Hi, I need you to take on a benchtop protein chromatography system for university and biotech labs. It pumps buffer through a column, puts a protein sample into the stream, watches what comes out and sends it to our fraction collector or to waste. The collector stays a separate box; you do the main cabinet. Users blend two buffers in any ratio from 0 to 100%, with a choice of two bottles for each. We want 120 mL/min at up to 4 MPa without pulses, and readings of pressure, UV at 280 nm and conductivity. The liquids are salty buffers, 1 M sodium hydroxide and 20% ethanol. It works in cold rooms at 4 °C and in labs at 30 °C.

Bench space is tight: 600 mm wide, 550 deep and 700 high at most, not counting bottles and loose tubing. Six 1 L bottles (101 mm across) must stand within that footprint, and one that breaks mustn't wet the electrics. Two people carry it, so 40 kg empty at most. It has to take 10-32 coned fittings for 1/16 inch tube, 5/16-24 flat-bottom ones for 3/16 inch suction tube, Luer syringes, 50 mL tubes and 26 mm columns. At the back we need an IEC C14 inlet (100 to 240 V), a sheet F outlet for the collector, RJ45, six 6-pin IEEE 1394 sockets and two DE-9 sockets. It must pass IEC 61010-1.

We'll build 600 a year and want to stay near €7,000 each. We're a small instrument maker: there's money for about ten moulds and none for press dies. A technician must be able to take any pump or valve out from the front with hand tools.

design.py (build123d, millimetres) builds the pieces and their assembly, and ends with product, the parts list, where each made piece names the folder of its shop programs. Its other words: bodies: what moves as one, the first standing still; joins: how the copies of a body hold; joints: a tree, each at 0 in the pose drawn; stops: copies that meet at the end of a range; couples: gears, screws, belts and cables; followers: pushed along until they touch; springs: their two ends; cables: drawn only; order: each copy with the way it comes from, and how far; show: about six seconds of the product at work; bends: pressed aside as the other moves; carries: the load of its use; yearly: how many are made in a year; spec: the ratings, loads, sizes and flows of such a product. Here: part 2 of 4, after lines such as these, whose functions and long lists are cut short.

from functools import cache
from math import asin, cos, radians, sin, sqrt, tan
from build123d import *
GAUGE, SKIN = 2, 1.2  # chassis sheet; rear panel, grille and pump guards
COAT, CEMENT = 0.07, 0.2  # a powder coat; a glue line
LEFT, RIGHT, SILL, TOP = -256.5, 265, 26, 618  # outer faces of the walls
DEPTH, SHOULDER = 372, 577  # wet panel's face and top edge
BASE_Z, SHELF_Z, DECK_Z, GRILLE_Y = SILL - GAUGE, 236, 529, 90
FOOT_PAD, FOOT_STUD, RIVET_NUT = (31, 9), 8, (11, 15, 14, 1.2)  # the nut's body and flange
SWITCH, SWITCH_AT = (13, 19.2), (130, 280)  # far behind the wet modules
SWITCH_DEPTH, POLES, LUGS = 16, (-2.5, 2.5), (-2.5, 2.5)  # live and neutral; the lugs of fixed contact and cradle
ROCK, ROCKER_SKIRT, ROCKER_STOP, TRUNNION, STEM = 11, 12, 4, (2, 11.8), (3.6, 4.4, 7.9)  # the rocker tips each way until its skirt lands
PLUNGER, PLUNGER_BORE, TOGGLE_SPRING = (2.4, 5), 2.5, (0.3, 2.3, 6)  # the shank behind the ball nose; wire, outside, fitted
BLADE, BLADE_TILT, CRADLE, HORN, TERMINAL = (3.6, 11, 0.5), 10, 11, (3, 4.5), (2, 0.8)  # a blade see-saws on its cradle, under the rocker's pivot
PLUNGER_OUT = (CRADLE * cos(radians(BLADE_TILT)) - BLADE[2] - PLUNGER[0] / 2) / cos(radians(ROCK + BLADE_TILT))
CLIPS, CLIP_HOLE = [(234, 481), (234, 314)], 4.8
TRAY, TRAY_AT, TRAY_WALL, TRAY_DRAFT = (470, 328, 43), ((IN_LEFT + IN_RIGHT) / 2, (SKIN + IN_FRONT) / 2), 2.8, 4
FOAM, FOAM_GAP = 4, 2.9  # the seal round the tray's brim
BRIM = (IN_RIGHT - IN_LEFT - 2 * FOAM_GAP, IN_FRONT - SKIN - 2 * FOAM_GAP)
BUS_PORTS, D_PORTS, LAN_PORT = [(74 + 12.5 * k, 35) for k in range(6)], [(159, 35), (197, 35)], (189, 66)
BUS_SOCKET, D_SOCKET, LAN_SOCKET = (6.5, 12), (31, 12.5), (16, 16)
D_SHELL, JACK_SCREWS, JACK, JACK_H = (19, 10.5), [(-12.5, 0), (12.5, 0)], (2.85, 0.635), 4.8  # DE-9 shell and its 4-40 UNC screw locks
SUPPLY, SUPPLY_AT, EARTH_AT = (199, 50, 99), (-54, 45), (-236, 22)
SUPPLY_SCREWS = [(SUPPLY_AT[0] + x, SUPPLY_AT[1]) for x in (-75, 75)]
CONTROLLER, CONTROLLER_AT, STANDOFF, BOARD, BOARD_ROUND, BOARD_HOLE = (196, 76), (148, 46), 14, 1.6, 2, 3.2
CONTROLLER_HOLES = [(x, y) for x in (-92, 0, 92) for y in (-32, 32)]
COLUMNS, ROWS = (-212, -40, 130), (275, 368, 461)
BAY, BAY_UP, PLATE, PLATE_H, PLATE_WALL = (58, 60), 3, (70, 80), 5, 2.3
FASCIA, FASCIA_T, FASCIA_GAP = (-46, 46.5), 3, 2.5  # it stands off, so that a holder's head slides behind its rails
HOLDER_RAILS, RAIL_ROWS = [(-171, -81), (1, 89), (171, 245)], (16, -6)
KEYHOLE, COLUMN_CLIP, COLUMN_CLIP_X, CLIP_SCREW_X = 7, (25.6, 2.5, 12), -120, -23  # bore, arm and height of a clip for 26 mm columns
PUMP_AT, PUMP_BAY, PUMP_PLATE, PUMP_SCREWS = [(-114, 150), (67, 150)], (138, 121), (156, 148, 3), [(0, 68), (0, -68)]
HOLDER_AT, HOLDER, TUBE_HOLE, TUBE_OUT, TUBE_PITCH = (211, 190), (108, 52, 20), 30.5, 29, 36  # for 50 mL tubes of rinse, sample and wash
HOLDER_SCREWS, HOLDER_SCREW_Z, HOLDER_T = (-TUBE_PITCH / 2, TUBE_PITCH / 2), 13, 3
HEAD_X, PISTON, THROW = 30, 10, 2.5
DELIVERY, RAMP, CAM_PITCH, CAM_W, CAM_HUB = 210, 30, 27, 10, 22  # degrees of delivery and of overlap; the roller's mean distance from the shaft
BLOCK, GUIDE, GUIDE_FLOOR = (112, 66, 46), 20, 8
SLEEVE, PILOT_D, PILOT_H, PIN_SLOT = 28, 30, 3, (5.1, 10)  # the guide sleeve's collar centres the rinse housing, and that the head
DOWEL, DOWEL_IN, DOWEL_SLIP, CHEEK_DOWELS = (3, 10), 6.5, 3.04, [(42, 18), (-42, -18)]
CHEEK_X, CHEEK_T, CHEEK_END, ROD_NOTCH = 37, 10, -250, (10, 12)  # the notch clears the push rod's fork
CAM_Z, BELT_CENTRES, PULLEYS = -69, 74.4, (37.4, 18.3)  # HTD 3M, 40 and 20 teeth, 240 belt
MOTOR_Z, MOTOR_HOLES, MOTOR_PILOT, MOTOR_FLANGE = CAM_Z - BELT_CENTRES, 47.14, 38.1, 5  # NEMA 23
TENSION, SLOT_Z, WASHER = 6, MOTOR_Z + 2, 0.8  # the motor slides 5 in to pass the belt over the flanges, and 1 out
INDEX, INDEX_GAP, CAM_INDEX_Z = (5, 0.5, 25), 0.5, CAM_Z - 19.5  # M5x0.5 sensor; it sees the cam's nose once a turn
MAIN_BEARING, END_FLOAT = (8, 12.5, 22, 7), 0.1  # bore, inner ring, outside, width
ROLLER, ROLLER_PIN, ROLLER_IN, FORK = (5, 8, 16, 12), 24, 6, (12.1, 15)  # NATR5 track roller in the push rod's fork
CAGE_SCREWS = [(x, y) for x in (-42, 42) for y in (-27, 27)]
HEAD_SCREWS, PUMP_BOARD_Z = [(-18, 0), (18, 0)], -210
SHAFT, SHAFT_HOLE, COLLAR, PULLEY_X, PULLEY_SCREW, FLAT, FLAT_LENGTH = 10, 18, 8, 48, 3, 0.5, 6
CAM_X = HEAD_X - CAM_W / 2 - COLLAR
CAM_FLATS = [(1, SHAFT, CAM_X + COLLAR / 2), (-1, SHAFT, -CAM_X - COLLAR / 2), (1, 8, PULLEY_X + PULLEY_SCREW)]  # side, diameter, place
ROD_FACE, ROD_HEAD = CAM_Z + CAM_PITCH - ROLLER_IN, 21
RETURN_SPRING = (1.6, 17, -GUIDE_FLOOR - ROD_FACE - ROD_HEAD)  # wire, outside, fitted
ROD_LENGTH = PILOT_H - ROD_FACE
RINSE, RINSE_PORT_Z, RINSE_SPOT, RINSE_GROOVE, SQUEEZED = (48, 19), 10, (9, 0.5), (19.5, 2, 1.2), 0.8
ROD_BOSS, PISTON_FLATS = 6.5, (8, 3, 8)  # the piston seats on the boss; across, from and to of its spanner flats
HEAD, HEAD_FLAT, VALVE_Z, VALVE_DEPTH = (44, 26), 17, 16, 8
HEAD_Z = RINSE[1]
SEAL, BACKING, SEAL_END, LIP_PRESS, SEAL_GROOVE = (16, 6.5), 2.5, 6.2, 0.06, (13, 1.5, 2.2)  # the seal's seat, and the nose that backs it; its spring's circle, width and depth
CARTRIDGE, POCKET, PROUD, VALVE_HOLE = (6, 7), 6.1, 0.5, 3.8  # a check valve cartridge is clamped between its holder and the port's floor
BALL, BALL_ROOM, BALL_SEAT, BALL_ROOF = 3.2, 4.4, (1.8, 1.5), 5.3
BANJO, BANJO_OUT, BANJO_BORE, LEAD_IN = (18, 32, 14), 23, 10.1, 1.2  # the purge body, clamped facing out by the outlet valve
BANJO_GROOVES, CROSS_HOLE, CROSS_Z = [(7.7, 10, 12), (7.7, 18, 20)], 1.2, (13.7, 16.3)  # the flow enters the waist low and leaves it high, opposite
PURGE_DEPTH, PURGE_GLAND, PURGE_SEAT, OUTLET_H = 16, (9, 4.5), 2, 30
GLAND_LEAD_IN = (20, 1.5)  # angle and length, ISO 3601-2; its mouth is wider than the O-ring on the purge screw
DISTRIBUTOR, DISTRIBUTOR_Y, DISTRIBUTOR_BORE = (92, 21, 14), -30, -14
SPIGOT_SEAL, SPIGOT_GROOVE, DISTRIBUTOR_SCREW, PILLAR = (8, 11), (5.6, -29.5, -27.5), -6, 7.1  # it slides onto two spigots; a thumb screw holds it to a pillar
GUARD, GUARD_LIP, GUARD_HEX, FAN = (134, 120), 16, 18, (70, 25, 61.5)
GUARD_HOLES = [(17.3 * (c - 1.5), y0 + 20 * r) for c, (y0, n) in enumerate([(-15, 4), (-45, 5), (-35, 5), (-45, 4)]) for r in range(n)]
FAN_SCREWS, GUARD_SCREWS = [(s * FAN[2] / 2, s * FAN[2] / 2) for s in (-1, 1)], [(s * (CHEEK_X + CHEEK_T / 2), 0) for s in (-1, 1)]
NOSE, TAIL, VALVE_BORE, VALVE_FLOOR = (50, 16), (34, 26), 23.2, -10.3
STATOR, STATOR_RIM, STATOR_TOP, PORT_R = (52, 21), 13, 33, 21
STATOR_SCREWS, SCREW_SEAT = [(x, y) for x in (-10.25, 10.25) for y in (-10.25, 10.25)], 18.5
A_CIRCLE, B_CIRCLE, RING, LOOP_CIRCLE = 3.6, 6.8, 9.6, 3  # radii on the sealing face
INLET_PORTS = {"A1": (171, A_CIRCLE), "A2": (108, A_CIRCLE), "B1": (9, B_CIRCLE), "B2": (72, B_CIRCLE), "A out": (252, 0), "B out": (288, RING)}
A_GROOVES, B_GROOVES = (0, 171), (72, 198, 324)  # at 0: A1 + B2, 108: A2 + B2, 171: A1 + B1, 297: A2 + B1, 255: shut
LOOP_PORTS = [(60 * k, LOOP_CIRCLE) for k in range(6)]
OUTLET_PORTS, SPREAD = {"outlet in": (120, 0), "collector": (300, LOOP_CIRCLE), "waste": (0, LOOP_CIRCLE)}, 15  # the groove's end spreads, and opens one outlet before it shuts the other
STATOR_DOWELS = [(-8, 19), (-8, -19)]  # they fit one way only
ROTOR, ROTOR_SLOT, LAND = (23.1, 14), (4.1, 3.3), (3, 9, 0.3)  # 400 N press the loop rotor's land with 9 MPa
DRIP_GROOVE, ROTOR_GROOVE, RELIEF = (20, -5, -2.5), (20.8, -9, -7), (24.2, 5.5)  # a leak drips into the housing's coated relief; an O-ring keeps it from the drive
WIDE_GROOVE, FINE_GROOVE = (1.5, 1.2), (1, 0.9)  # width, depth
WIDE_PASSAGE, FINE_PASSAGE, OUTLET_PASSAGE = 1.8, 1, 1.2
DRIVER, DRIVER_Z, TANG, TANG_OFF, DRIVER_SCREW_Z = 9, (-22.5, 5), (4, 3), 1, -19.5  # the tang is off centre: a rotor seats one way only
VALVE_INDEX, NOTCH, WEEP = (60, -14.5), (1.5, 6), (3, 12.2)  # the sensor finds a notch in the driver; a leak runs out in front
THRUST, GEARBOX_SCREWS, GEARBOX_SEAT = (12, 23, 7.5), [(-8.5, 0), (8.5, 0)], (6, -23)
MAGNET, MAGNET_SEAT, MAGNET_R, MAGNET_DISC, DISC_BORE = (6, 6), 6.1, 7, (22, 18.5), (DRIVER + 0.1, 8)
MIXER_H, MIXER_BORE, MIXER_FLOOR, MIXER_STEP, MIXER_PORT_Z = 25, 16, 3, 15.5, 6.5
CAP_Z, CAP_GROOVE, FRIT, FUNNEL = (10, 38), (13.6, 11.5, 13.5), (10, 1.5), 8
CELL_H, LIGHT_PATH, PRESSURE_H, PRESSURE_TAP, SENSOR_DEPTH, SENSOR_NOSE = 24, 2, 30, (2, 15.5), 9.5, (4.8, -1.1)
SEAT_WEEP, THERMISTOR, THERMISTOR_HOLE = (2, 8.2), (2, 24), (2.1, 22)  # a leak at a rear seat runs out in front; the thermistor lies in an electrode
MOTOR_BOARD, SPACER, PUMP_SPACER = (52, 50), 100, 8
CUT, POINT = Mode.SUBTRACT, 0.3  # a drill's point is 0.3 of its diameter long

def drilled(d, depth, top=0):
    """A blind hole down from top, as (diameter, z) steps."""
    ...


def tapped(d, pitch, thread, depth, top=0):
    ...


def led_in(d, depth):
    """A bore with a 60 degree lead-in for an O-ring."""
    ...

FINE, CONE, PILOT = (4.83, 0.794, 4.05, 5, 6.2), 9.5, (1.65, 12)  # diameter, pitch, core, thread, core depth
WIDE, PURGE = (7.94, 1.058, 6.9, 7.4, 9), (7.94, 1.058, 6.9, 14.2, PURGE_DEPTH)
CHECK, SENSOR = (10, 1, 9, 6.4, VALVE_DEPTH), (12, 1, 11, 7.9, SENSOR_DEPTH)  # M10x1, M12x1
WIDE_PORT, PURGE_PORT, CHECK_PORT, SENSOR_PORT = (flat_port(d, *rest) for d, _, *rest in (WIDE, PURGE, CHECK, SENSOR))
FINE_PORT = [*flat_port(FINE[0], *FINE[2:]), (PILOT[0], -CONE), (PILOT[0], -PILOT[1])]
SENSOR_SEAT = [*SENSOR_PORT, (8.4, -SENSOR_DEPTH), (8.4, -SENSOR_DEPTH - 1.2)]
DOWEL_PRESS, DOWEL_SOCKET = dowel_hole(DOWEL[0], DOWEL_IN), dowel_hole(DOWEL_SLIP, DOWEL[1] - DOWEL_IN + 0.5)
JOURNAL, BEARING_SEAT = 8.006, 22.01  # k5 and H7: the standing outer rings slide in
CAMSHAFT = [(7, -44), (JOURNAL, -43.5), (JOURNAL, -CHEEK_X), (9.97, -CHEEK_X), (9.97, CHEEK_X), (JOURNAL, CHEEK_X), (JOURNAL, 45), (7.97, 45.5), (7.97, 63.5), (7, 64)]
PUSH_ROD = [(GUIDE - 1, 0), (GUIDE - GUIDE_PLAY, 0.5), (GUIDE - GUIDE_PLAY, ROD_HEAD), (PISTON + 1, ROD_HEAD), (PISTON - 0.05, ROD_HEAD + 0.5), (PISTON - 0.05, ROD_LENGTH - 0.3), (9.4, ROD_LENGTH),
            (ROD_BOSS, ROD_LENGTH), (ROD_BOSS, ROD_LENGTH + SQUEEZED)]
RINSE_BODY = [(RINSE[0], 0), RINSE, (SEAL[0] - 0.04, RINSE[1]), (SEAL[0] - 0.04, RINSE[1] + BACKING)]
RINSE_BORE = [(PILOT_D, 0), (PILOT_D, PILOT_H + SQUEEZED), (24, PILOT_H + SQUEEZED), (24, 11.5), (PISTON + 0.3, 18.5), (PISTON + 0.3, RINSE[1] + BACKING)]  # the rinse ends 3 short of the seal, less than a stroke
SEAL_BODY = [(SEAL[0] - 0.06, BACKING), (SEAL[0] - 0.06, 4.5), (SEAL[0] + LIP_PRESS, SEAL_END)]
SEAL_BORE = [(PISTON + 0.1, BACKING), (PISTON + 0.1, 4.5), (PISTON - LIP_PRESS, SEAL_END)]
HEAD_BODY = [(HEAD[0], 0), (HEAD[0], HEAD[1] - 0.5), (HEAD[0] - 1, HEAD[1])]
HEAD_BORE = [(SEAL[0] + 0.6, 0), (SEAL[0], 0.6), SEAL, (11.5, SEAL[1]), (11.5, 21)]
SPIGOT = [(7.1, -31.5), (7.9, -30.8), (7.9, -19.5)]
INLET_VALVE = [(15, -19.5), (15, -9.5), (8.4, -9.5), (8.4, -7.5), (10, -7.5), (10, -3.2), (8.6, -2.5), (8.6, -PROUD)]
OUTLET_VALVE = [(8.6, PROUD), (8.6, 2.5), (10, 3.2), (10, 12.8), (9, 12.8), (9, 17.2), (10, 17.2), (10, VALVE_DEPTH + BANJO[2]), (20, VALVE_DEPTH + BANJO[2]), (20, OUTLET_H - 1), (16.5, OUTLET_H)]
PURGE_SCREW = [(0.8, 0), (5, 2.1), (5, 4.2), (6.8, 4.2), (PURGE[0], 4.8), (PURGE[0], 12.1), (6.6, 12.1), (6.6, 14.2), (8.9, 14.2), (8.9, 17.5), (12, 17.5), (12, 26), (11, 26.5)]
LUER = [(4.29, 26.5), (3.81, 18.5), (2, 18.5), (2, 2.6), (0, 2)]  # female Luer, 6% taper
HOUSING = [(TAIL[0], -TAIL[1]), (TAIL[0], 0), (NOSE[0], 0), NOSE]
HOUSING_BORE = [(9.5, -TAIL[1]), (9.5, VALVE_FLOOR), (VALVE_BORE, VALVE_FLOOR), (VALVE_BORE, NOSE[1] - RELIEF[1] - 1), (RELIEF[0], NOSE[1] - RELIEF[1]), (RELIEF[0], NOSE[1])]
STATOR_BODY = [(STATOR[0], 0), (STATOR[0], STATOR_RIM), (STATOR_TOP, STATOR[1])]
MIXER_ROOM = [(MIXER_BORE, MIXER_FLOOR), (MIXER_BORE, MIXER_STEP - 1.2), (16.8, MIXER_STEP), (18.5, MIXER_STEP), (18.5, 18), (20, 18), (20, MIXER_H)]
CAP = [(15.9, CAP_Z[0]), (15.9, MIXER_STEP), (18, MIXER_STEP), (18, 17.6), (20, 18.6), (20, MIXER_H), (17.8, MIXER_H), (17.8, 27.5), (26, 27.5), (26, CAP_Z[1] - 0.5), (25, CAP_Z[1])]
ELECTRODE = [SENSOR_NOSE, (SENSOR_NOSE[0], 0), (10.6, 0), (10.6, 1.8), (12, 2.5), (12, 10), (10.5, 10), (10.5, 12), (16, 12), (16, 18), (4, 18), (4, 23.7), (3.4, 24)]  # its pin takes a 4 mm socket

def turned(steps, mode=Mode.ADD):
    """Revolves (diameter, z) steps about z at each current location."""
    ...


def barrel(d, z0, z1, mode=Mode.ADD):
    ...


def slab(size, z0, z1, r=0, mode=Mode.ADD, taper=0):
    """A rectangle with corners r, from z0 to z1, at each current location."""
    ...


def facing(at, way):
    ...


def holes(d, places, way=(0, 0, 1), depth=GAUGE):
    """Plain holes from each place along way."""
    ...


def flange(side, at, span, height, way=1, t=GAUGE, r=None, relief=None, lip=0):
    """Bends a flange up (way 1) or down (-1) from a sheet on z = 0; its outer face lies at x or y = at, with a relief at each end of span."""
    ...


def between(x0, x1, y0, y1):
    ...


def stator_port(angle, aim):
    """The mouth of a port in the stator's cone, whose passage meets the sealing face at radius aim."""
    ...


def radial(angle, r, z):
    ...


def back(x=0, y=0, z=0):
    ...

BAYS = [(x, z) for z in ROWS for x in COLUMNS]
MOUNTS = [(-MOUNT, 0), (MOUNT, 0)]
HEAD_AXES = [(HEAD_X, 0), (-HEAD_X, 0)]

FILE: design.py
MOTOR_SCREWS = [(y, MOTOR_Z + z) for y in (-MOTOR_HOLES / 2, MOTOR_HOLES / 2) for z in (-MOTOR_HOLES / 2, MOTOR_HOLES / 2)]
MOTOR_SLOTS = {4.5: [(y, z + SLOT_Z - MOTOR_Z) for y, z in MOTOR_SCREWS], MOTOR_PILOT + 0.2: [(0, SLOT_Z)]}
PUMP_BOARD_HOLES = [(0, PUMP_BOARD_Z + x) for x, _ in MOUNTS]
CHEEK_FRONT, CHEEK_REAR = tapped(5, 0.8, 12.5, 15), tapped(4, 0.7, 8.5, 11)


def make_cheek():
    """Carries a main bearing, and the motor or the motor board."""
    middle, outer = CHEEK_X + CHEEK_T / 2, CHEEK_X + CHEEK_T
    with BuildPart() as cheek:
        with Locations((middle, 0)):
            slab((CHEEK_T, BLOCK[1]), CHEEK_END, -BLOCK[2])
        holes(BEARING_SEAT, [(CHEEK_X, 0, CAM_Z)], (1, 0, 0), MAIN_BEARING[3] + END_FLOAT)
        for d, places in ((SHAFT_HOLE, [(0, CAM_Z)]), (INDEX[0], [(0, CAM_INDEX_Z)]), (3, PUMP_BOARD_HOLES)):
            holes(d, [(outer, y, z) for y, z in places], (-1, 0, 0), CHEEK_T)
        with BuildSketch(Plane.YZ.offset(CHEEK_X)):
            for width, places in MOTOR_SLOTS.items():
                with Locations(places):
                    SlotCenterToCenter(TENSION, width, rotation=90)
            with Locations((0, -BLOCK[2])):
                SlotCenterToCenter(*ROD_NOTCH)
        extrude(amount=CHEEK_T, mode=CUT)
        with Locations([(x, y, -BLOCK[2]) for x, y in CAGE_SCREWS if x > 0]):
            turned(CHEEK_FRONT, CUT)
        with Locations((*CHEEK_DOWELS[0], -BLOCK[2])):
            turned(DOWEL_SOCKET, CUT)
        with Locations(back(middle, 0, CHEEK_END)):
            turned(CHEEK_REAR, CUT)
    return cheek.part


def make_pump_guard():
    w, h = GUARD
    with BuildPart() as guard:
        with BuildSketch():
            Rectangle(w, h)
            with Locations(GUARD_HOLES):
                RegularPolygon(GUARD_HEX / 2, 6, major_radius=False, mode=CUT)
            with Locations(FAN_SCREWS + GUARD_SCREWS):
                Circle(4.5 / 2, mode=CUT)
        extrude(amount=SKIN)
        flange("-x", -w / 2, (-h / 2, h / 2), GUARD_LIP, t=SKIN)
        flange("+x", w / 2, (-h / 2, h / 2), GUARD_LIP, t=SKIN)
    return guard.part


def make_camshaft():
    with BuildPart() as shaft:
        turned(CAMSHAFT)
        for side, d, z in CAM_FLATS:
            with Locations((0, side * (d / 2 - FLAT + 1), z)):
                Box(SHAFT, 2, FLAT_LENGTH, mode=CUT)
    return shaft.part


def lift(angle):
    """A piston's place, from mid stroke, and its speed a degree. Speed ramps up, holds and ramps down; one piston ramps up while the other ramps down, so their sum is steady."""
    angle %= 360
    sign, span, at = (1, DELIVERY, angle) if angle < DELIVERY else (-1, 360 - DELIVERY, angle - DELIVERY)
    speed, near = 2 * THROW / (span - RAMP), min(at, span - at)
    gone = speed * (near - RAMP / 2 if near > RAMP else near ** 2 / (2 * RAMP))
    return sign * (gone - THROW if at < span / 2 else THROW - gone), sign * speed * min(1, near / RAMP)


def cam_point(hand, angle, off=0):
    """A point that lies off outside the cam. The roller stands at -x; the right cam (hand 1) is at mid delivery there, the left one, which faces it, at mid suction."""
    place, speed = lift(DELIVERY / 2 + 90 * (1 - hand) + hand * (180 - angle))
    out, along = Vector(1, 0).rotate(Axis.Z, angle), Vector(0, 1).rotate(Axis.Z, angle)
    normal = (out * (CAM_PITCH + place) + along * hand * speed / radians(1)).normalized()
    return out * (CAM_PITCH + place) + normal * (off - ROLLER[2] / 2)


def cam(hand):
    with BuildPart() as body:
        barrel(CAM_HUB, 0, COLLAR)
        with BuildSketch(Plane.XY.offset(COLLAR)):
            with BuildLine():
                Spline([cam_point(hand, angle) for angle in range(0, 360, 5)], periodic=True)
            make_face()
        extrude(amount=CAM_W)
        barrel(SHAFT, 0, COLLAR + CAM_W, CUT)
        holes(4, [(0, 0, COLLAR / 2)], (0, 1, 0), CAM_HUB)
    return body.part


def make_right_cam():
    return cam(1)


def make_left_cam():
    return cam(-1)


ROD_THREAD = tapped(5, 0.8, 9.5, 12)


def make_push_rod():
    with BuildPart() as rod:
        turned(PUSH_ROD)
        with Locations((0, 0, ROD_LENGTH + SQUEEZED)):
            turned(ROD_THREAD, CUT)
        slab((FORK[0], GUIDE), 0, FORK[1], mode=CUT)
        holes(ROLLER[0], [(-GUIDE / 2, 0, ROLLER_IN)], (1, 0, 0), GUIDE)
    return rod.part


def coil(wire, outside, length):
    with BuildPart() as spring:
        barrel(outside, 0, length)
        barrel(outside - 2 * wire, 0, length, CUT)
    return spring.part


def make_return_spring():
    return coil(*RETURN_SPRING)


DIAPHRAGM, FOLD = (ROD_BOSS + 0.2, PILOT_D - 0.4, 1), (8.25, 2.75)  # bore, outside, wall; the fold's circle and outer radius


def make_diaphragm():
    (bore, outside, t), (circle, r) = DIAPHRAGM, FOLD
    with BuildPart() as diaphragm:
        with BuildSketch(Plane.XZ):
            with Locations((circle, t)):
                Circle(r)
                Rectangle(2 * r, r, align=(Align.CENTER, Align.MAX), mode=CUT)
            between(bore / 2, outside / 2, 0, t)
            with Locations((circle, 0)):
                SlotCenterToCenter(2 * t, 2 * (r - t), rotation=90, mode=CUT)
        revolve(axis=Axis.Z)
    return diaphragm.part


RINSE_PORTS = [radial(a, RINSE[0] / 2 - RINSE_SPOT[1], RINSE_PORT_Z) for a in (270, 90)]
RINSE_THREAD = tapped(5, 0.8, 6, 8)


def make_rinse_housing():
    circle, w, depth = RINSE_GROOVE
    with BuildPart() as housing:
        turned(RINSE_BODY)
        turned(RINSE_BORE, CUT)
        holes(4.5, HEAD_SCREWS, depth=RINSE[1])
        add(ring(circle - w, circle + w, RINSE[1] - depth, RINSE[1]), mode=CUT)
        with Locations(RINSE_PORTS):
            barrel(RINSE_SPOT[0], 0, 1, CUT)
            turned(RINSE_THREAD, CUT)
            barrel(2, -RINSE[0] / 2 + 8, 0, CUT)
    return housing.part


def grooved(d, groove):
    """Cuts an O-ring's groove (root diameter, from, to) in an outside diameter d."""
    add(coil((d + 1 - groove[0]) / 2, d + 1, groove[2] - groove[1]).moved(Pos(0, 0, groove[1])), mode=CUT)


def make_piston_seal():
    """A U-cup; the spring in its groove, and the pressure, spread its lips on the piston and the bore."""
    circle, w, depth = SEAL_GROOVE
    with BuildPart() as seal:
        turned(SEAL_BODY)
        turned(SEAL_BORE, CUT)
        add(ring(circle - w, circle + w, SEAL_END - depth, SEAL_END), mode=CUT)
    return seal.part


HEAD_PORTS = [radial(a, HEAD_FLAT, VALVE_Z) for a in (270, 90)]


def make_pump_head():
    with BuildPart() as head:
        turned(HEAD_BODY)
        slab((HEAD[0] + 2, 2 * HEAD_FLAT), 0, HEAD[1], mode=Mode.INTERSECT)
        turned(HEAD_BORE, CUT)
        holes(4.5, HEAD_SCREWS, depth=HEAD[1])
        with Locations(HEAD_PORTS):
            turned(CHECK_PORT, CUT)
            barrel(VALVE_HOLE, -HEAD_FLAT, 0, CUT)
    return head.part


INLET_HEX, OUTLET_HEX, INLET_BORE, OUTLET_BORE = 13, 17, (3, 21), 1.5
WAIST = OUTLET_VALVE[4][0]
CROSS_HOLES = [radial(a, WAIST / 2, z) for a, z in zip((270, 90), CROSS_Z)]


def make_inlet_check_valve():
    """Holds the inlet cartridge; the distributor slides onto its spigot."""
    with BuildPart() as valve:
        turned(SPIGOT + INLET_VALVE)
        grooved(SPIGOT_SEAL[0], SPIGOT_GROOVE)
        with BuildSketch():
            RegularPolygon(INLET_HEX / 2, 6, major_radius=False)
        extrude(amount=SPIGOT[0][1], mode=Mode.INTERSECT)
        barrel(POCKET, -CARTRIDGE[1], 0, CUT)
        barrel(2, SPIGOT[0][1], 0, CUT)
        with Locations(back(z=SPIGOT[0][1])):
            turned(drilled(*INLET_BORE), CUT)
    return valve.part


def make_outlet_check_valve():
    """A hollow bolt that holds the outlet cartridge; the whole flow sweeps its waist, which feeds the purge body."""
    with BuildPart() as valve:
        turned(OUTLET_VALVE)
        with BuildSketch():
            RegularPolygon(OUTLET_HEX / 2, 6, major_radius=False)
        extrude(amount=OUTLET_H, mode=Mode.INTERSECT)
        for groove in BANJO_GROOVES:
            grooved(CHECK[0], groove)
        with Locations(back()):
            turned([(POCKET, 0), (POCKET, -CARTRIDGE[1]), *drilled(VALVE_HOLE, CARTRIDGE[1])[1:]], CUT)
            turned(drilled(OUTLET_BORE, CROSS_Z[0]), CUT)
        with Locations((0, 0, OUTLET_H)):
            turned(FINE_PORT, CUT)
            turned(drilled(FINE_PASSAGE, OUTLET_H - CROSS_Z[1]), CUT)
        with Locations(CROSS_HOLES):
            turned(drilled(CROSS_HOLE, WAIST / 2), CUT)
    return valve.part


PURGE_AT, PURGE_HOLE = radial(90, BANJO_OUT, BANJO[2] / 2), (1.2, 3.1)
GLAND = [(PURGE_GLAND[0] + 2 * GLAND_LEAD_IN[1] * tan(radians(GLAND_LEAD_IN[0])), 0), (PURGE_GLAND[0], -GLAND_LEAD_IN[1]), (PURGE_GLAND[0], -PURGE_GLAND[1])]


def make_purge_body():
    w, length, h = BANJO
    with BuildPart() as body:
        with Locations((0, BANJO_OUT - length / 2)):
            slab((w, length), 0, h)
        with Locations((0, 0, h)):
            turned(led_in(BANJO_BORE, h), CUT)
        with Locations(PURGE_AT):
            turned(GLAND, CUT)
            turned(PURGE_PORT, CUT)
            barrel(PURGE_SEAT, -BANJO_OUT, 0, CUT)
    return body.part


def make_purge_screw():
    with BuildPart() as screw:
        turned(PURGE_SCREW)
        turned(LUER, CUT)
        holes(PURGE_HOLE[0], [(-3, 0, PURGE_HOLE[1])], (1, 0, 0), 6)
    return screw.part


DISTRIBUTOR_PORTS = [facing((s * DISTRIBUTOR[0] / 2, DISTRIBUTOR_BORE, 0), (s, 0, 0)) for s in (1, -1)]


def make_distributor():
    length, h, w = DISTRIBUTOR
    with BuildPart() as distributor:
        Box(length, h, w, align=(Align.CENTER, Align.MAX, Align.CENTER))
        with Locations(DISTRIBUTOR_PORTS):
            turned(WIDE_PORT, CUT)
            barrel(4, -length / 2, 0, CUT)
        with Locations([facing(at, (0, 1, 0)) for at in HEAD_AXES]):
            turned(led_in(*SPIGOT_SEAL), CUT)
            turned(drilled(3, -DISTRIBUTOR_BORE), CUT)
        holes(4.5, [(0, DISTRIBUTOR_SCREW, -w / 2)], depth=w)
    return distributor.part


# ---- Rotary valves, mixer and monitors
M3_THREAD = tapped(3, 0.5, 8.5, 10)
INDEX_AT, WEEP_AT = radial(VALVE_INDEX[0], TAIL[0] / 2, VALVE_INDEX[1]), radial(270, NOSE[0] / 2, WEEP[1])
KEY_AT, KEY_HOLE = radial(90, TAIL[0] / 2, DRIVER_SCREW_Z), 3.4  # reaches the driver's set screw
SEAT_WEEP_AT = radial(240, NOSE[0] / 2, SEAT_WEEP[1])


def mounting_threads():
    with Locations([back(*at) for at in MOUNTS]):
        turned(M3_THREAD, CUT)


def make_valve_housing():
    with BuildPart() as housing:
        turned(HOUSING)
        turned(HOUSING_BORE, CUT)
        with Locations([(*at, NOSE[1]) for at in STATOR_SCREWS]):
            turned(M3_THREAD, CUT)
        with Locations([(*at, NOSE[1]) for at in STATOR_DOWELS]):
            turned(DOWEL_PRESS, CUT)
        with Locations(GEARBOX_SCREWS):
            turned([(3.4, -TAIL[1]), (3.4, GEARBOX_SEAT[1]), GEARBOX_SEAT, (GEARBOX_SEAT[0], VALVE_FLOOR)], CUT)
        for place, d in ((INDEX_AT, INDEX[0]), (WEEP_AT, WEEP[0]), (KEY_AT, KEY_HOLE)):
            with Locations(place):
                barrel(d, -TAIL[0] / 2, 0, CUT)
        mounting_threads()
    return housing.part


DRIVER_BORE = [(4, 0), (4, -9.5), *drilled(3.8, 10.5, -9.5)]


def make_driver():
    z0, z1 = DRIVER_Z
    with BuildPart() as driver:
        barrel(DRIVER, z0, z1)
        with Locations([(0, TANG_OFF + s * (TANG[0] + DRIVER) / 2) for s in (-1, 1)]):
            slab((DRIVER, DRIVER), z1 - TANG[1], z1, mode=CUT)
        with Locations(back(z=z0)):
            turned(DRIVER_BORE, CUT)
        holes(3, [(0, 0, DRIVER_SCREW_Z)], (0, 1, 0), DRIVER)
        with Locations((0, -DRIVER / 2, VALVE_INDEX[1])):
            Box(DRIVER, 2 * NOTCH[0], NOTCH[1], mode=CUT)
    return driver.part


def rotor_blank():  # PTFE-filled bearing grade PEEK, which slides on the plain PEEK stator at 0.2
    """The sealing face is z = 0; the driver's tang runs in the slot behind."""
    barrel(ROTOR[0], -ROTOR[1], 0)
    grooved(ROTOR[0], DRIP_GROOVE)
    grooved(ROTOR[0], ROTOR_GROOVE)
    with Locations((0, TANG_OFF)):
        slab((ROTOR[0] + 1, ROTOR_SLOT[0]), -ROTOR[1], ROTOR_SLOT[1] - ROTOR[1], mode=CUT)


INLET_GROOVES = [(a, 0, A_CIRCLE) for a in A_GROOVES] + [(a, B_CIRCLE, RING) for a in B_GROOVES]


def make_inlet_rotor():
    w, depth = WIDE_GROOVE
    with BuildPart() as rotor:
        rotor_blank()
        with BuildSketch():
            Circle(RING + w / 2)
            Circle(RING - w / 2, mode=CUT)
            for angle, r0, r1 in INLET_GROOVES:
                with PolarLocations((r0 + r1) / 2, 1, angle):
                    SlotCenterToCenter(r1 - r0, w)
        extrude(amount=-depth, mode=CUT)
    return rotor.part


def make_loop_rotor():
    w, depth = FINE_GROOVE
    with BuildPart() as rotor:
        rotor_blank()
        with BuildSketch():
            Circle(ROTOR[0])
            Circle(LAND[1] / 2, mode=CUT)
            Circle(LAND[0] / 2)
        extrude(amount=-LAND[2], mode=CUT)
        with BuildSketch():
            for (start, _), (end, _) in zip(LOOP_PORTS[::2], LOOP_PORTS[1::2]):
                SlotArc(Edge.make_circle(LOOP_CIRCLE, start_angle=start, end_angle=end), w)
        extrude(amount=-depth, mode=CUT)
    return rotor.part


def make_outlet_rotor():
    """One groove joins the middle port to the chosen outlet; the land shuts the other."""
    (w, depth), (angle, r) = FINE_GROOVE, OUTLET_PORTS["collector"]
    with BuildPart() as rotor:
        rotor_blank()
        add(ring(LAND[1], ROTOR[0] + 1, -LAND[2], 0), mode=CUT)
        with BuildSketch():
            with PolarLocations(r / 2, 1, angle):
                SlotCenterToCenter(r, w)
            SlotArc(Edge.make_circle(r, start_angle=angle - SPREAD, end_angle=angle + SPREAD), w)
        extrude(amount=-depth, mode=CUT)
    return rotor.part


def screw_seats(top):
    with Locations(STATOR_SCREWS):
        turned([(3.4, 0), (3.4, SCREW_SEAT), (7, SCREW_SEAT), (7, top)], CUT)


def stator(ports, shape, passage):
    with BuildPart() as body:
        turned(STATOR_BODY)
        screw_seats(STATOR[1])
        with Locations([back(*at) for at in STATOR_DOWELS]):
            turned(DOWEL_SOCKET, CUT)
        with Locations([stator_port(*port) for port in ports]):
            turned(shape, CUT)
            barrel(passage, -30, 0, CUT)
    return body.part


def make_inlet_stator():
    return stator(INLET_PORTS.values(), WIDE_PORT, WIDE_PASSAGE)


def make_loop_stator():
    return stator(LOOP_PORTS, FINE_PORT, FINE_PASSAGE)


def make_outlet_stator():
    return stator(OUTLET_PORTS.values(), FINE_PORT, OUTLET_PASSAGE)


MAGNETS = [(-MAGNET_R, 0), (MAGNET_R, 0)]


def make_magnet_disc():
    with BuildPart() as disc:
        barrel(MAGNET_DISC[0], -MAGNET_DISC[1], 0)
        with Locations(back(z=-MAGNET_DISC[1])):
            turned(drilled(*DISC_BORE), CUT)
        holes(MAGNET_SEAT, MAGNETS, (0, 0, -1), MAGNET[1])
    return disc.part


MIXER_INLET, FRIT_SEAT = radial(270, NOSE[0] / 2, MIXER_PORT_Z), FRIT[0] - 0.1


def make_mixer_chamber():
    with BuildPart() as chamber:
        barrel(NOSE[0], 0, MIXER_H)
        turned(MIXER_ROOM, CUT)
        screw_seats(MIXER_H)
        with Locations(MIXER_INLET):
            turned(FINE_PORT, CUT)
            barrel(FINE_PASSAGE, -NOSE[0] / 2, 0, CUT)
    return chamber.part


def make_mixer_cap():
    with BuildPart() as cap:
        turned(CAP)
        grooved(MIXER_BORE, CAP_GROOVE)
        with Locations(back(z=CAP_Z[0])):
            turned([(FRIT_SEAT, 0), (FRIT_SEAT, -FRIT[1]), *drilled(FUNNEL, FRIT[1])[1:]], CUT)
        barrel(FINE_PASSAGE, *CAP_Z, CUT)
        with Locations((0, 0, CAP_Z[1])):
            turned(FINE_PORT, CUT)
    return cap.part


CELL_PORTS = [radial(a, NOSE[0] / 2, CELL_H / 2) for a in (90, 270)]
CELL_SEATS, CELL_LEAD = [back(), Pos(0, 0, CELL_H)], (10, 10)

def make_flow_cell():
    """A 2.8 mm path between two seats, for lamp and detector or for two electrodes."""
    with BuildPart() as cell:
        barrel(NOSE[0], 0, CELL_H)
        barrel(LIGHT_PATH, 0, CELL_H, CUT)
        with Locations(CELL_SEATS):
            turned(SENSOR_SEAT, CUT)
        with Locations(CELL_PORTS):
            turned(FINE_PORT, CUT)
            barrel(FINE_PASSAGE, -NOSE[0] / 2, 0, CUT)
        holes(4, [CELL_LEAD], depth=CELL_H)
        with Locations(SEAT_WEEP_AT):
            barrel(SEAT_WEEP[0], -NOSE[0] / 2, 0, CUT)
        mounting_threads()
    return cell.part


PRESSURE_PORTS = [radial(a, NOSE[0] / 2, PRESSURE_H / 2) for a in (0, 90, 270, 180)] + [Pos(0, 0, PRESSURE_H)]


def make_pressure_block():
    with BuildPart() as block:
        barrel(NOSE[0], 0, PRESSURE_H)
        with Locations(back()):
            turned(SENSOR_SEAT, CUT)
            turned(drilled(*PRESSURE_TAP), CUT)
        with Locations(PRESSURE_PORTS):
            turned(FINE_PORT, CUT)
            barrel(FINE_PASSAGE, -NOSE[0] / 2, 0, CUT)
        with Locations(SEAT_WEEP_AT):
            barrel(SEAT_WEEP[0], -NOSE[0] / 2, 0, CUT)
        mounting_threads()
    return block.part


def make_electrode():
    with BuildPart() as electrode:
        turned(ELECTRODE)
        with Locations((0, 0, ELECTRODE[-1][1])):
            turned(drilled(*THERMISTOR_HOLE), CUT)
    return electrode.part


def bare_board(size, mounting):
    with BuildPart() as board:
        slab(size, 0, BOARD, BOARD_ROUND)
        holes(BOARD_HOLE, mounting, depth=BOARD)
    return board.part


def make_controller():
    locks = [(x + dx - CONTROLLER_AT[0], y - CONTROLLER_AT[1]) for x, y in D_PORTS for dx, _ in JACK_SCREWS]  # the D sockets' board locks
    return bare_board(CONTROLLER, CONTROLLER_HOLES + locks)


def make_motor_board():
    return bare_board(MOTOR_BOARD, MOUNTS)


# ---- Bought parts
HEADS = {"ISO4762": {3: (5.5, 3), 4: (7, 4), 5: (8.5, 5)}, "ISO7045": {3: (5.6, 2.4), 4: (8, 3.1)}, "ISO7380": {3: (5.7, 1.65), 4: (7.6, 2.2)}, "TAPPING": {2.9: (5.5, 2.4)}}


@cache
def screw(name):
    kind, size = name.split()
    d, length = map(float, size.lstrip("M").split("x"))
    head, h = HEADS[kind][d] if kind in HEADS else (0, 0)
    with BuildPart() as part:
        turned([(0.77 * d, -length), (d, 0.12 * d - length), (d, 0)])
        if kind == "ISO4762":
            turned([(head, 0), (head, 0.9 * h), (0.9 * head, h)])
        elif head:
            turned([(head, 0), (head, (0.15 if kind == "ISO7380" else 0.45) * h), (0.85 * head, 0.7 * h), (0.5 * head, h)])
        with BuildSketch(Plane.XY.offset(h)):
            if kind in ("ISO7045", "TAPPING"):
                Rectangle(d, d / 4)
                Rectangle(d / 4, d)
            else:
                RegularPolygon(d * (0.4 if kind == "ISO4762" else 0.28), 6, major_radius=False)
        extrude(amount=-0.4 * d, mode=CUT)
    return part.part


def round_part(outside, bore=None):
    with BuildPart() as part:
        turned(outside)
        if bore:
            turned(bore, CUT)
    return part.part


def ring(bore, outside, z0, z1):
    return round_part([(outside, z0), (outside, z1)], [(bore, z0), (bore, z1)])


def hex_part(af, z0, z1, outside, bore):
    with BuildPart() as part:
        with BuildSketch(Plane.XY.offset(z0)):
            RegularPolygon(af / 2, 6, major_radius=False)
        extrude(amount=z1 - z0)
        if outside:
            turned(outside)
        turned(bore, CUT)
    return part.part


def spacer(length, stud):
    """M3 male-female; the stud points to -z."""
    return hex_part(5.5, 0, length, [(3, -stud), (3, 0)], [(3, length - 5.5), (3, length)])


def square_neck_bolt():
    """Its neck slides in a rail, which keeps it from turning."""
    with BuildPart() as bolt:
        turned([(3, -16), (3, 0), (6.5, 0), (6.5, 0.5), (3.5, 1.6)])
        slab((3.7, 3.7), -2.5, 0)
    return bolt.part


def lock_nut():
    return hex_part(7, 0, 3.2, [(6.6, 3.2), (6.6, 5)], [(4, 0), (4, 5)])


def o_ring(bore, cord):
    return Torus((bore + cord) / 2, cord / 2)


def dowel(d, length):
    return round_part([(0.8 * d, 0), (d, 0.1 * d), (d, length - 0.1 * d), (0.8 * d, length)])


def piston():
    af, z0, z1 = PISTON_FLATS
    with BuildPart() as plunger:
        turned([(5, -8), (5, 0), (PISTON, 0), (PISTON, 31), (PISTON - 1, 32)])
        with Locations((0, af / 2 + 1), (0, -af / 2 - 1)):
            slab((PISTON, 2), z0, z1, mode=CUT)
    return plunger.part


def seal_spring():
    """Drawn as fitted; free, its legs stand 0.2 further toward each lip."""
    (circle, w, depth), strip = SEAL_GROOVE, 0.15
    with BuildPart() as spring:
        add(ring(circle - w, circle + w, 0, depth - 0.2))
        add(ring(circle - w + 2 * strip, circle + w - 2 * strip, strip, depth), mode=CUT)
    return spring.part


def cartridge():
    """Flow goes toward +z: a lapped 90 degree seat, the ball's room and a roof with two holes. Its soft end gaskets are drawn as squeezed."""
    (d, h), (bore, z) = CARTRIDGE, BALL_SEAT
    with BuildPart() as body:
        barrel(d, 0, h)
        turned([(bore, 0), BALL_SEAT, (BALL_ROOM, z + (BALL_ROOM - bore) / 2), (BALL_ROOM, BALL_ROOF)], CUT)
        holes(1.4, [(x, 0, BALL_ROOF) for x in (-1.2, 1.2)], depth=h)
    return body.part


def ribbed(outside, bore, ribs):
    """A finger-tight nut: its head is the last two steps of outside."""
    (d, z0), (_, z1) = outside[-2:]
    with BuildPart() as nut:
        turned(outside)
        if bore:
            turned(bore, CUT)
        with PolarLocations(d / 2, ribs):
            slab((0.7, 0.6), z0, z1, mode=CUT)
    return nut.part


FINE_TIP, FINE_TOP, WIDE_TOP = [(2, -9), (3.8, -6.53), (3.8, -4.6), (FINE[0], -4.6), (FINE[0], 3)], 12, 15.5
WIDE_TIP = [(6.5, -WIDE[4]), (6.5, -7), (WIDE[0], -7), (WIDE[0], 6.5), (11.5, 6.5), (11.5, WIDE_TOP)]
COLUMN_D, COLUMN_H, RESTRICTOR_D, RESTRICTOR_H = 19, 58, 14, 32


def in_line(d, h):
    """A bought unit with a 10-32 tip below and a 10-32 port above."""
    with BuildPart() as part:
        turned([*FINE_TIP, (9, 3), (d, 8), (d, h - 10), (9, h - 7), (9, h)])
        barrel(1, -9, h, CUT)  # for its bed or its valve
        with Locations((0, 0, h)):
            turned(FINE_PORT, CUT)
    return part.part


def snap_body(hole, depth, sheet):
    """A panel part's bezel on z = 0, its body through the hole, and two barbs behind the sheet."""
    slab((hole[0] + 3, hole[1] + 3), 0, 2.5, 1.5)
    slab((hole[0] - 0.2, hole[1] - 0.2), -depth, 0)
    with Locations(back(z=-sheet)):
        slab((6, hole[1] + 1.2), 0, 3, taper=12)


def mains_socket(hole, pins):
    with BuildPart() as socket:
        snap_body(hole, 28, GAUGE)
        slab((16.5, 24.5), -17, 2.5, 3, CUT)
        if not pins:
            slab((15, 23), -17, 2.5, 2.5)
        with Locations((-2, -7), (-2, 7), (2, 0)):
            slab((4, 2), -17, -2 if pins else 2.5, mode=Mode.ADD if pins else CUT)
    return socket.part


ROCKER_OFF, BLADE_OFF = Rot(ROCK, 0, 0), Pos(0, 0, -CRADLE) * Rot(-BLADE_TILT, 0, 0)


def switch_body():
    with BuildPart() as body:
        snap_body(SWITCH, SWITCH_DEPTH, GAUGE)
        slab((10.2, 16.6), -ROCKER_STOP, 2.5, mode=CUT)
        Cylinder(TRUNNION[0] / 2 + 0.05, TRUNNION[1] + 0.2, rotation=(0, 90, 0), mode=CUT)
        with Locations([(x, 0) for x in POLES]):  # a chamber for each pole keeps its blade on the cradle
            slab([side + 0.4 for side in BLADE[:2]], -CRADLE - 2, -ROCKER_STOP, mode=CUT)
            for lug in LUGS:
                add(switch_terminal(lug), mode=CUT)
            with Locations(BLADE_OFF * Pos(0, BLADE[1] / 2)):  # the open blade's rest
                slab((BLADE[0] + 1, 3), -2, 0)
    return body.part


def switch_terminal(lug):  # its lug ends flush, where the lead begins
    """A cranked strip from a lug up to the closed blade's underside."""
    (w, t), y = TERMINAL, lug - LUGS[1]
    top, crank = -CRADLE + y * tan(radians(BLADE_TILT)), 1 - SWITCH_DEPTH
    with BuildPart() as strip:
        with BuildSketch(Plane.YZ):
            between(lug - t / 2, lug + t / 2, -SWITCH_DEPTH, crank)
            between(y - t / 2, lug + t / 2, crank, crank + t)
            between(y - t / 2, y + t / 2, crank, top - t / 2)
            with Locations((y, top - t / 2)):
                Circle(t / 2)
        extrude(amount=w / 2, both=True)
    return strip.part


def contact_blade():
    """The rocker's stem stands between its two horns, and forces it over should the contact stick."""
    (w, length, t), (y, h) = BLADE, HORN
    with BuildPart() as blade:
        slab((w, length), 0, t)
        with Locations((0, y + t / 2), (0, -y - t / 2)):
            slab((w / 2, t), t, h)
    return blade.part


def switch_plunger():
    d, length = PLUNGER
    with BuildPart() as plunger:
        with BuildSketch(Plane.XZ) as section:
            between(0, d / 2, 0, length)
            Circle(d / 2)
            split(bisect_by=Plane.YZ)
        revolve()
    return plunger.part


def switch_boot():
    w, h = (round(0.93 * side, 1) for side in SWITCH)  # it is stretched over the switch's body
    with BuildPart() as boot:
        slab((w + 4, h + 4), -40, -5.5, 1.5)
        slab((w, h), -38.5, -5.5, mode=CUT)
        barrel(9, -40, -38.5, CUT)
    return boot.part


KEYPAD_T = 1.2


def keypad():
    """Run and Pause keys under lamps for power, run and alarm."""
    with BuildPart() as pad:
        slab((56, 50), 0, KEYPAD_T, 4)
        with Locations((-13, -8, KEYPAD_T), (13, -8, KEYPAD_T)):
            turned([(16, 0), (14, 0.6)])
        with Locations([(x, 14, KEYPAD_T) for x in (-16, 0, 16)]):
            turned([(4, 0), (3, 0.4)])
    return pad.part


def rocker():
    skirt = (ROCKER_STOP - ROCKER_SKIRT / 2 * sin(radians(ROCK))) / cos(radians(ROCK))
    with BuildPart() as key:
        with BuildSketch(Plane.YZ):
            Polygon((-7, 0.5), (0, -1), (7, 3), (6.5, 5.8), (0, 3.2), (-7, 3), align=None)
        extrude(amount=5, both=True)
        Cylinder(TRUNNION[0] / 2, TRUNNION[1], rotation=(0, 90, 0))
        with Locations(ROCKER_OFF):
            slab((10, ROCKER_SKIRT), -skirt, 2)
            with Locations([(x, 0) for x in POLES]):
                slab(STEM[:2], -STEM[2], 0)
                barrel(PLUNGER_BORE, -STEM[2], PLUNGER[1] + TOGGLE_SPRING[2] - PLUNGER_OUT, CUT)
    return key.part


def socket(size, mouth):
    """A socket that hangs under the controller; its mouth is at z = 0."""
    with BuildPart() as part:
        slab(size, 0, STANDOFF)
        slab([side - 0.04 for side in mouth], 0, 8, mode=CUT)  # its spring fingers grip the plug
    return part.part


BUS_NOSE, D_NOSE = (4.8, 10), (17, 8.4)


def d_socket():
    """Its flange lies on the shelf, and two jack screws clamp it there."""
    with BuildPart() as part:
        add(socket(D_SHELL, D_NOSE))
        slab(D_SOCKET, GAUGE, STANDOFF)
        slab([side - 0.04 for side in D_NOSE], 0, 8, mode=CUT)
        holes(JACK[0], JACK_SCREWS, depth=8)
    return part.part


def bus_terminator():
    with BuildPart() as plug:
        slab(BUS_NOSE, -1, 8)
        with BuildSketch(Plane.XZ):
            with BuildLine():
                Polyline((0, -1), (4.7, -1), (4.7, -16), (4, -21), (5, -30), (4.8, -40), (0, -40), close=True)
            make_face()
            mirror(about=Plane.YZ)
        extrude(amount=7.5, both=True)
        slab((7, 9), -50, -40, 2)
        with Locations([(0, 0, -41 - 2.6 * k) for k in range(4)]):
            slab((9, 11), -1.6, 0, 3)
    return plug.part


def d_terminator():
    with BuildPart() as plug:
        slab(D_NOSE, -JACK_H, 8)
        slab((34, 16), -33, -JACK_H, 3)
        slab((14, 13), -37, -33, 3)
        with Locations(JACK_SCREWS):
            turned([(6, -52), (7.5, -36), (5, -35), (5, -33)])
    return plug.part


def saddle(room, sheet):
    with BuildPart() as clip:
        slab((9, room + 4), 0, 14, 1)
        with Locations((0, 0, 7)):
            Box(9, room, 10.5, mode=CUT)
        turned([(3, -sheet - 4.8), (CLIP_HOLE + 0.9, -sheet - 0.6), (CLIP_HOLE + 0.9, -sheet), (CLIP_HOLE - 0.1, -sheet), (CLIP_HOLE - 0.1, 0)])
        slab((1.6, 6), -sheet - 4.8, -0.5, mode=CUT)
    return clip.part


def rivet_nut():
    d, length, rim, t = RIVET_NUT
    return round_part([(rim, -t), (rim, 0), (d, 0), (d, length)], [(9, -t), (9, 4.5), (FOOT_STUD, 4.5), (FOOT_STUD, length)])


def tray_seal():
    """A foam angle under the brim and round its edge."""
    under = TRAY[2] - TRAY_WALL
    with BuildPart() as seal:
        slab([side + 2 * FOAM for side in BRIM], under - FOAM, TRAY[2])
        slab(BRIM, under, TRAY[2], mode=CUT)
        slab([side - 2 * FOAM for side in BRIM], 0, under, mode=CUT)
    return seal.part


def supply():
    w, d, h = SUPPLY
    with BuildPart() as case:
        slab((w, d), 0, h)
        with Locations((-w / 2, d / 2, h / 2)):  # the recess of its screw terminals
            Box(24, 50, h - 20, mode=CUT)
        holes(4, [(x - SUPPLY_AT[0], 0, 0) for x, _ in SUPPLY_SCREWS], depth=6)
    return case.part


def fan():
    size, h, _ = FAN
    with BuildPart() as frame:
        slab((size, size), 0, h, 4)
        barrel(size - 3, 0, h, CUT)
        barrel(28, 1, h - 2)
        with PolarLocations(size / 4 + 5, 4, 45):
            slab((size / 2 - 10, 3), 1, 3)
        with PolarLocations(22, 7), Locations(Pos(0, 0, 13) * Rot(40, 0, 0)):
            Box(19, 17, 1)
        holes(4.3, FAN_SCREWS, depth=h)
    return frame.part


def stepper():
    with BuildPart() as motor:
        slab((56.4, 56.4), -56, 0, 5)
        barrel(MOTOR_PILOT, 0, 1.6)
        barrel(8.1, -10, 1.6, CUT)
        with GridLocations(MOTOR_HOLES, MOTOR_HOLES, 2, 2):
            barrel(5, -MOTOR_FLANGE, 0, CUT)
            slab((11, 11), -56, -MOTOR_FLANGE, mode=CUT)
    return motor.part


def d_shaft(d, z0, flat_from, z1):
    with BuildPart() as shaft:
        barrel(d, z0, z1)
        with Locations((0, d - FLAT)):
            slab((d, d), flat_from, z1, mode=CUT)
    return shaft.part


BELT_Z = (7.2, 16.2)


def pulley(d):
    with BuildPart() as wheel:
        turned([(18, 0), (18, 6), (d + 3.6, 6), (d + 3.6, 7), (d, 7), (d, 16.4), (d + 3.6, 16.4), (d + 3.6, 17.4)])
        barrel(8, 0, 17.4, CUT)
        holes(3, [(0, 0, PULLEY_SCREW)], (0, 1, 0), 9)
    return wheel.part


def belt():
    lean = asin((PULLEYS[0] - PULLEYS[1]) / 2 / BELT_CENTRES)
    with BuildPart() as loop:
        with BuildSketch(Plane.XY.offset(BELT_Z[0])):
            for more, mode in ((1.3, Mode.ADD), (0, CUT)):
                big, small = (Vector(sin(lean), cos(lean)) * (d / 2 + more) for d in PULLEYS)
                with BuildLine():
                    top = Line(big, small + (BELT_CENTRES, 0))
                    low = Line((big.X, -big.Y), (small.X + BELT_CENTRES, -small.Y))
                    ThreePointArc(top @ 0, (-big.length, 0), low @ 0)
                    ThreePointArc(top @ 1, (BELT_CENTRES + small.length, 0), low @ 1)
                make_face(mode=mode)
        extrude(amount=BELT_Z[1] - BELT_Z[0])
    return loop.part


GEAR_MOTOR_END = -68


def gear_motor():
    with BuildPart() as motor:
        turned([(22, GEAR_MOTOR_END), (22, -56), (24.4, -56), (24.4, -25), (25, -25), (25, 0), (7, 0), (7, 2.5)])
        barrel(4.1, -8, 2.5, CUT)
        holes(3, GEARBOX_SCREWS, (0, 0, -1), 6)
    return motor.part


SENSOR_H, PLUG_TOP, BARB_H = 38, 52, 15
SENSOR_BARREL = [*ELECTRODE[:3], (10.6, 2), (12, 2), (12, 13), (16, 13), (16, SENSOR_H)]


# ---- Where things stand
def front(x, z, out=0):
    return Plane((x, DEPTH + out, z), x_dir=(-1, 0, 0), z_dir=(0, 1, 0)).location


def rear(x=0, z=0, y=0):
    return Plane((x, y, z), x_dir=(1, 0, 0), z_dir=(0, -1, 0)).location


def upright(y, z):
    """In a module: a piece whose z points up and whose y points out."""
    return Plane((0, y, z), x_dir=(-1, 0, 0), z_dir=(0, 1, 0)).location


def each(places, *inside):
    return [place * (at if isinstance(at, Location) else Pos(*at)) for place in places for at in inside]


MODULES = [front(x, z, PLATE_H) for x, z in BAYS]
INLET, PRESSURE, MIXER, OUTLET, SPARE, INJECT, CONTROLS, CONDUCT, UV = MODULES
VALVES = [INLET, INJECT, OUTLET]
DRIVES, CELLS = VALVES + [MIXER], [UV, CONDUCT]
MONITORS = CELLS + [PRESSURE]
ON_NOSE, ACROSS, HALF_TURN = Pos(0, 0, NOSE[1]), Rot(0, 90, 0), Rot(0, 0, 180)
PUMPS = [front(*at) for at in PUMP_AT]
PISTONS = each(PUMPS, *HEAD_AXES)
PUMP_HEADS = each(PISTONS, (0, 0, HEAD_Z))
CAMS, MOTORS = each(PUMPS, Pos(0, 0, CAM_Z) * ACROSS), each(PUMPS, Pos(CHEEK_X, 0, MOTOR_Z) * ACROSS)
CAM_ENDS = each(PUMPS, Pos(0, 0, CAM_Z) * ACROSS, Pos(0, 0, CAM_Z) * HALF_TURN * ACROSS)
LOBES, RODS = each(CAM_ENDS, (0, 0, CAM_X)), each(PISTONS, (0, 0, ROD_FACE))
ROLLERS = each(RODS, Pos(0, 0, ROLLER_IN) * ACROSS)
BIG_PULLEYS, SMALL_PULLEYS = each(CAMS, (0, 0, PULLEY_X)), each(MOTORS, (0, 0, PULLEY_X - CHEEK_X))
GUARDS = each(PUMPS, (0, 0, CHEEK_END - SKIN))
INLET_CHECKS, OUTLET_CHECKS = (each(PUMP_HEADS, upright(s * (HEAD_FLAT - VALVE_DEPTH), VALVE_Z)) for s in (-1, 1))
CARTRIDGES = each(INLET_CHECKS, (0, 0, -CARTRIDGE[1])) + OUTLET_CHECKS
BALL_Z = BALL_SEAT[1] - BALL_SEAT[0] / 2 + BALL / sqrt(2)
BALL_LIFT = round(BALL_ROOF - BALL_Z - BALL / 2, 2)
BANJOS = each(OUTLET_CHECKS, (0, 0, VALVE_DEPTH))
PURGE_SCREWS = each(BANJOS, PURGE_AT * Pos(0, 0, -PURGE_DEPTH - 0.63))  # the cone is pressed 0.03 into its seat
DISTRIBUTORS = each(PUMPS, (0, DISTRIBUTOR_Y, HEAD_Z + VALVE_Z))
THUMB_SCREWS = each(DISTRIBUTORS, (0, DISTRIBUTOR_SCREW, DISTRIBUTOR[2] / 2))
BARBS = each(PISTONS, *RINSE_PORTS)
MOTOR_BOLTS = each(PUMPS, *[facing((CHEEK_X + CHEEK_T, *at), (1, 0, 0)) for at in MOTOR_SCREWS])
VALVE_INDEXES, CAM_INDEXES = each(VALVES, INDEX_AT), each(PUMPS, facing((-CHEEK_X - CHEEK_T, 0, CAM_INDEX_Z), (-1, 0, 0)))
INDEX_TIPS = each(VALVE_INDEXES, (0, 0, (DRIVER - TAIL[0]) / 2 + INDEX_GAP)) + each(CAM_INDEXES, (0, 0, HEAD_X + CAM_W / 2 + INDEX_GAP - CHEEK_X - CHEEK_T))
PUMP_BOARDS = each(PUMPS, Pos(-CHEEK_X - CHEEK_T - PUMP_SPACER, 0, PUMP_BOARD_Z) * Rot(0, -90, 0))
BOARDS = each(DRIVES, back(z=-PLATE_WALL - SPACER)) + PUMP_BOARDS
GEAR_MOTORS = each(DRIVES, (0, 0, -TAIL[1]))
SEATS = each(CELLS, *CELL_SEATS) + [PRESSURE * back()]
LAMP, DETECTOR, *ELECTRODES, TRANSDUCER = each(SEATS, (0, 0, -SENSOR_DEPTH))
COLUMN_AT, RESTRICTOR_AT = UV * CELL_PORTS[0], CONDUCT * CELL_PORTS[0]
LOOP_MOUTHS = [stator_port(*port) for port in LOOP_PORTS]
INJECT_PORTS = each([INJECT * ON_NOSE], *LOOP_MOUTHS)
FINE_NUTS = {
    **{f"head {k}": at * Pos(0, 0, OUTLET_H) for k, at in enumerate(OUTLET_CHECKS)}, **{f"pressure {k}": PRESSURE * at for k, at in enumerate(PRESSURE_PORTS)},
    "mixer in": MIXER * ON_NOSE * MIXER_INLET, "mixer out": MIXER * ON_NOSE * Pos(0, 0, CAP_Z[1]),
    **{f"inject {k}": INJECT_PORTS[k] for k in (0, 1, 2, 4, 5)}, **{name: OUTLET * ON_NOSE * stator_port(*port) for name, port in OUTLET_PORTS.items()},
    "uv out": UV * CELL_PORTS[1], "cell in": CONDUCT * CELL_PORTS[1], "cell out": RESTRICTOR_AT * Pos(0, 0, RESTRICTOR_H), "column": COLUMN_AT * Pos(0, 0, COLUMN_H)}
WIDE_NUTS = {**{name: INLET * ON_NOSE * stator_port(*INLET_PORTS[name]) for name in ("B1", "B2", "A out", "B out")},  # A1 and A2 are free for the user's tubes
             "pump B": DISTRIBUTORS[0] * DISTRIBUTOR_PORTS[0], "pump A": DISTRIBUTORS[1] * DISTRIBUTOR_PORTS[0]}
MARKER_AT = WIDE_NUTS["B2"] * Pos(0, 0, WIDE_TOP + 12)
TRAY_PLACE = Pos(*TRAY_AT, DECK_Z + GAUGE + COAT)
HOLDER_PLACE = Pos(HOLDER_AT[0], DEPTH, HOLDER_AT[1])
RINSE_TUBE = HOLDER_PLACE * Pos(0, TUBE_OUT, HOLDER_T)
FASCIA_OUT = FASCIA_GAP + FASCIA_T
COLUMN_CLIPS = [Pos(COLUMN_CLIP_X, DEPTH + FASCIA_OUT, z + RAIL_ROWS[0] - COLUMN_CLIP[2] / 2) for z in ROWS[1:]]
CLIP_BOLTS = each(COLUMN_CLIPS, facing((CLIP_SCREW_X, -FASCIA_T, COLUMN_CLIP[2] / 2), (0, -1, 0)))
KEYPAD_AT, THERMISTOR_AT = CONTROLS * Pos(0, BAY_UP), ELECTRODES[0] * Pos(0, 0, ELECTRODE[-1][1] - THERMISTOR_HOLE[1])
SWITCH_PLACE = Plane((RIGHT, *SWITCH_AT), x_dir=(0, 1, 0), z_dir=(1, 0, 0)).location
SWITCH_POLES = each([SWITCH_PLACE], *[(x, 0) for x in POLES])
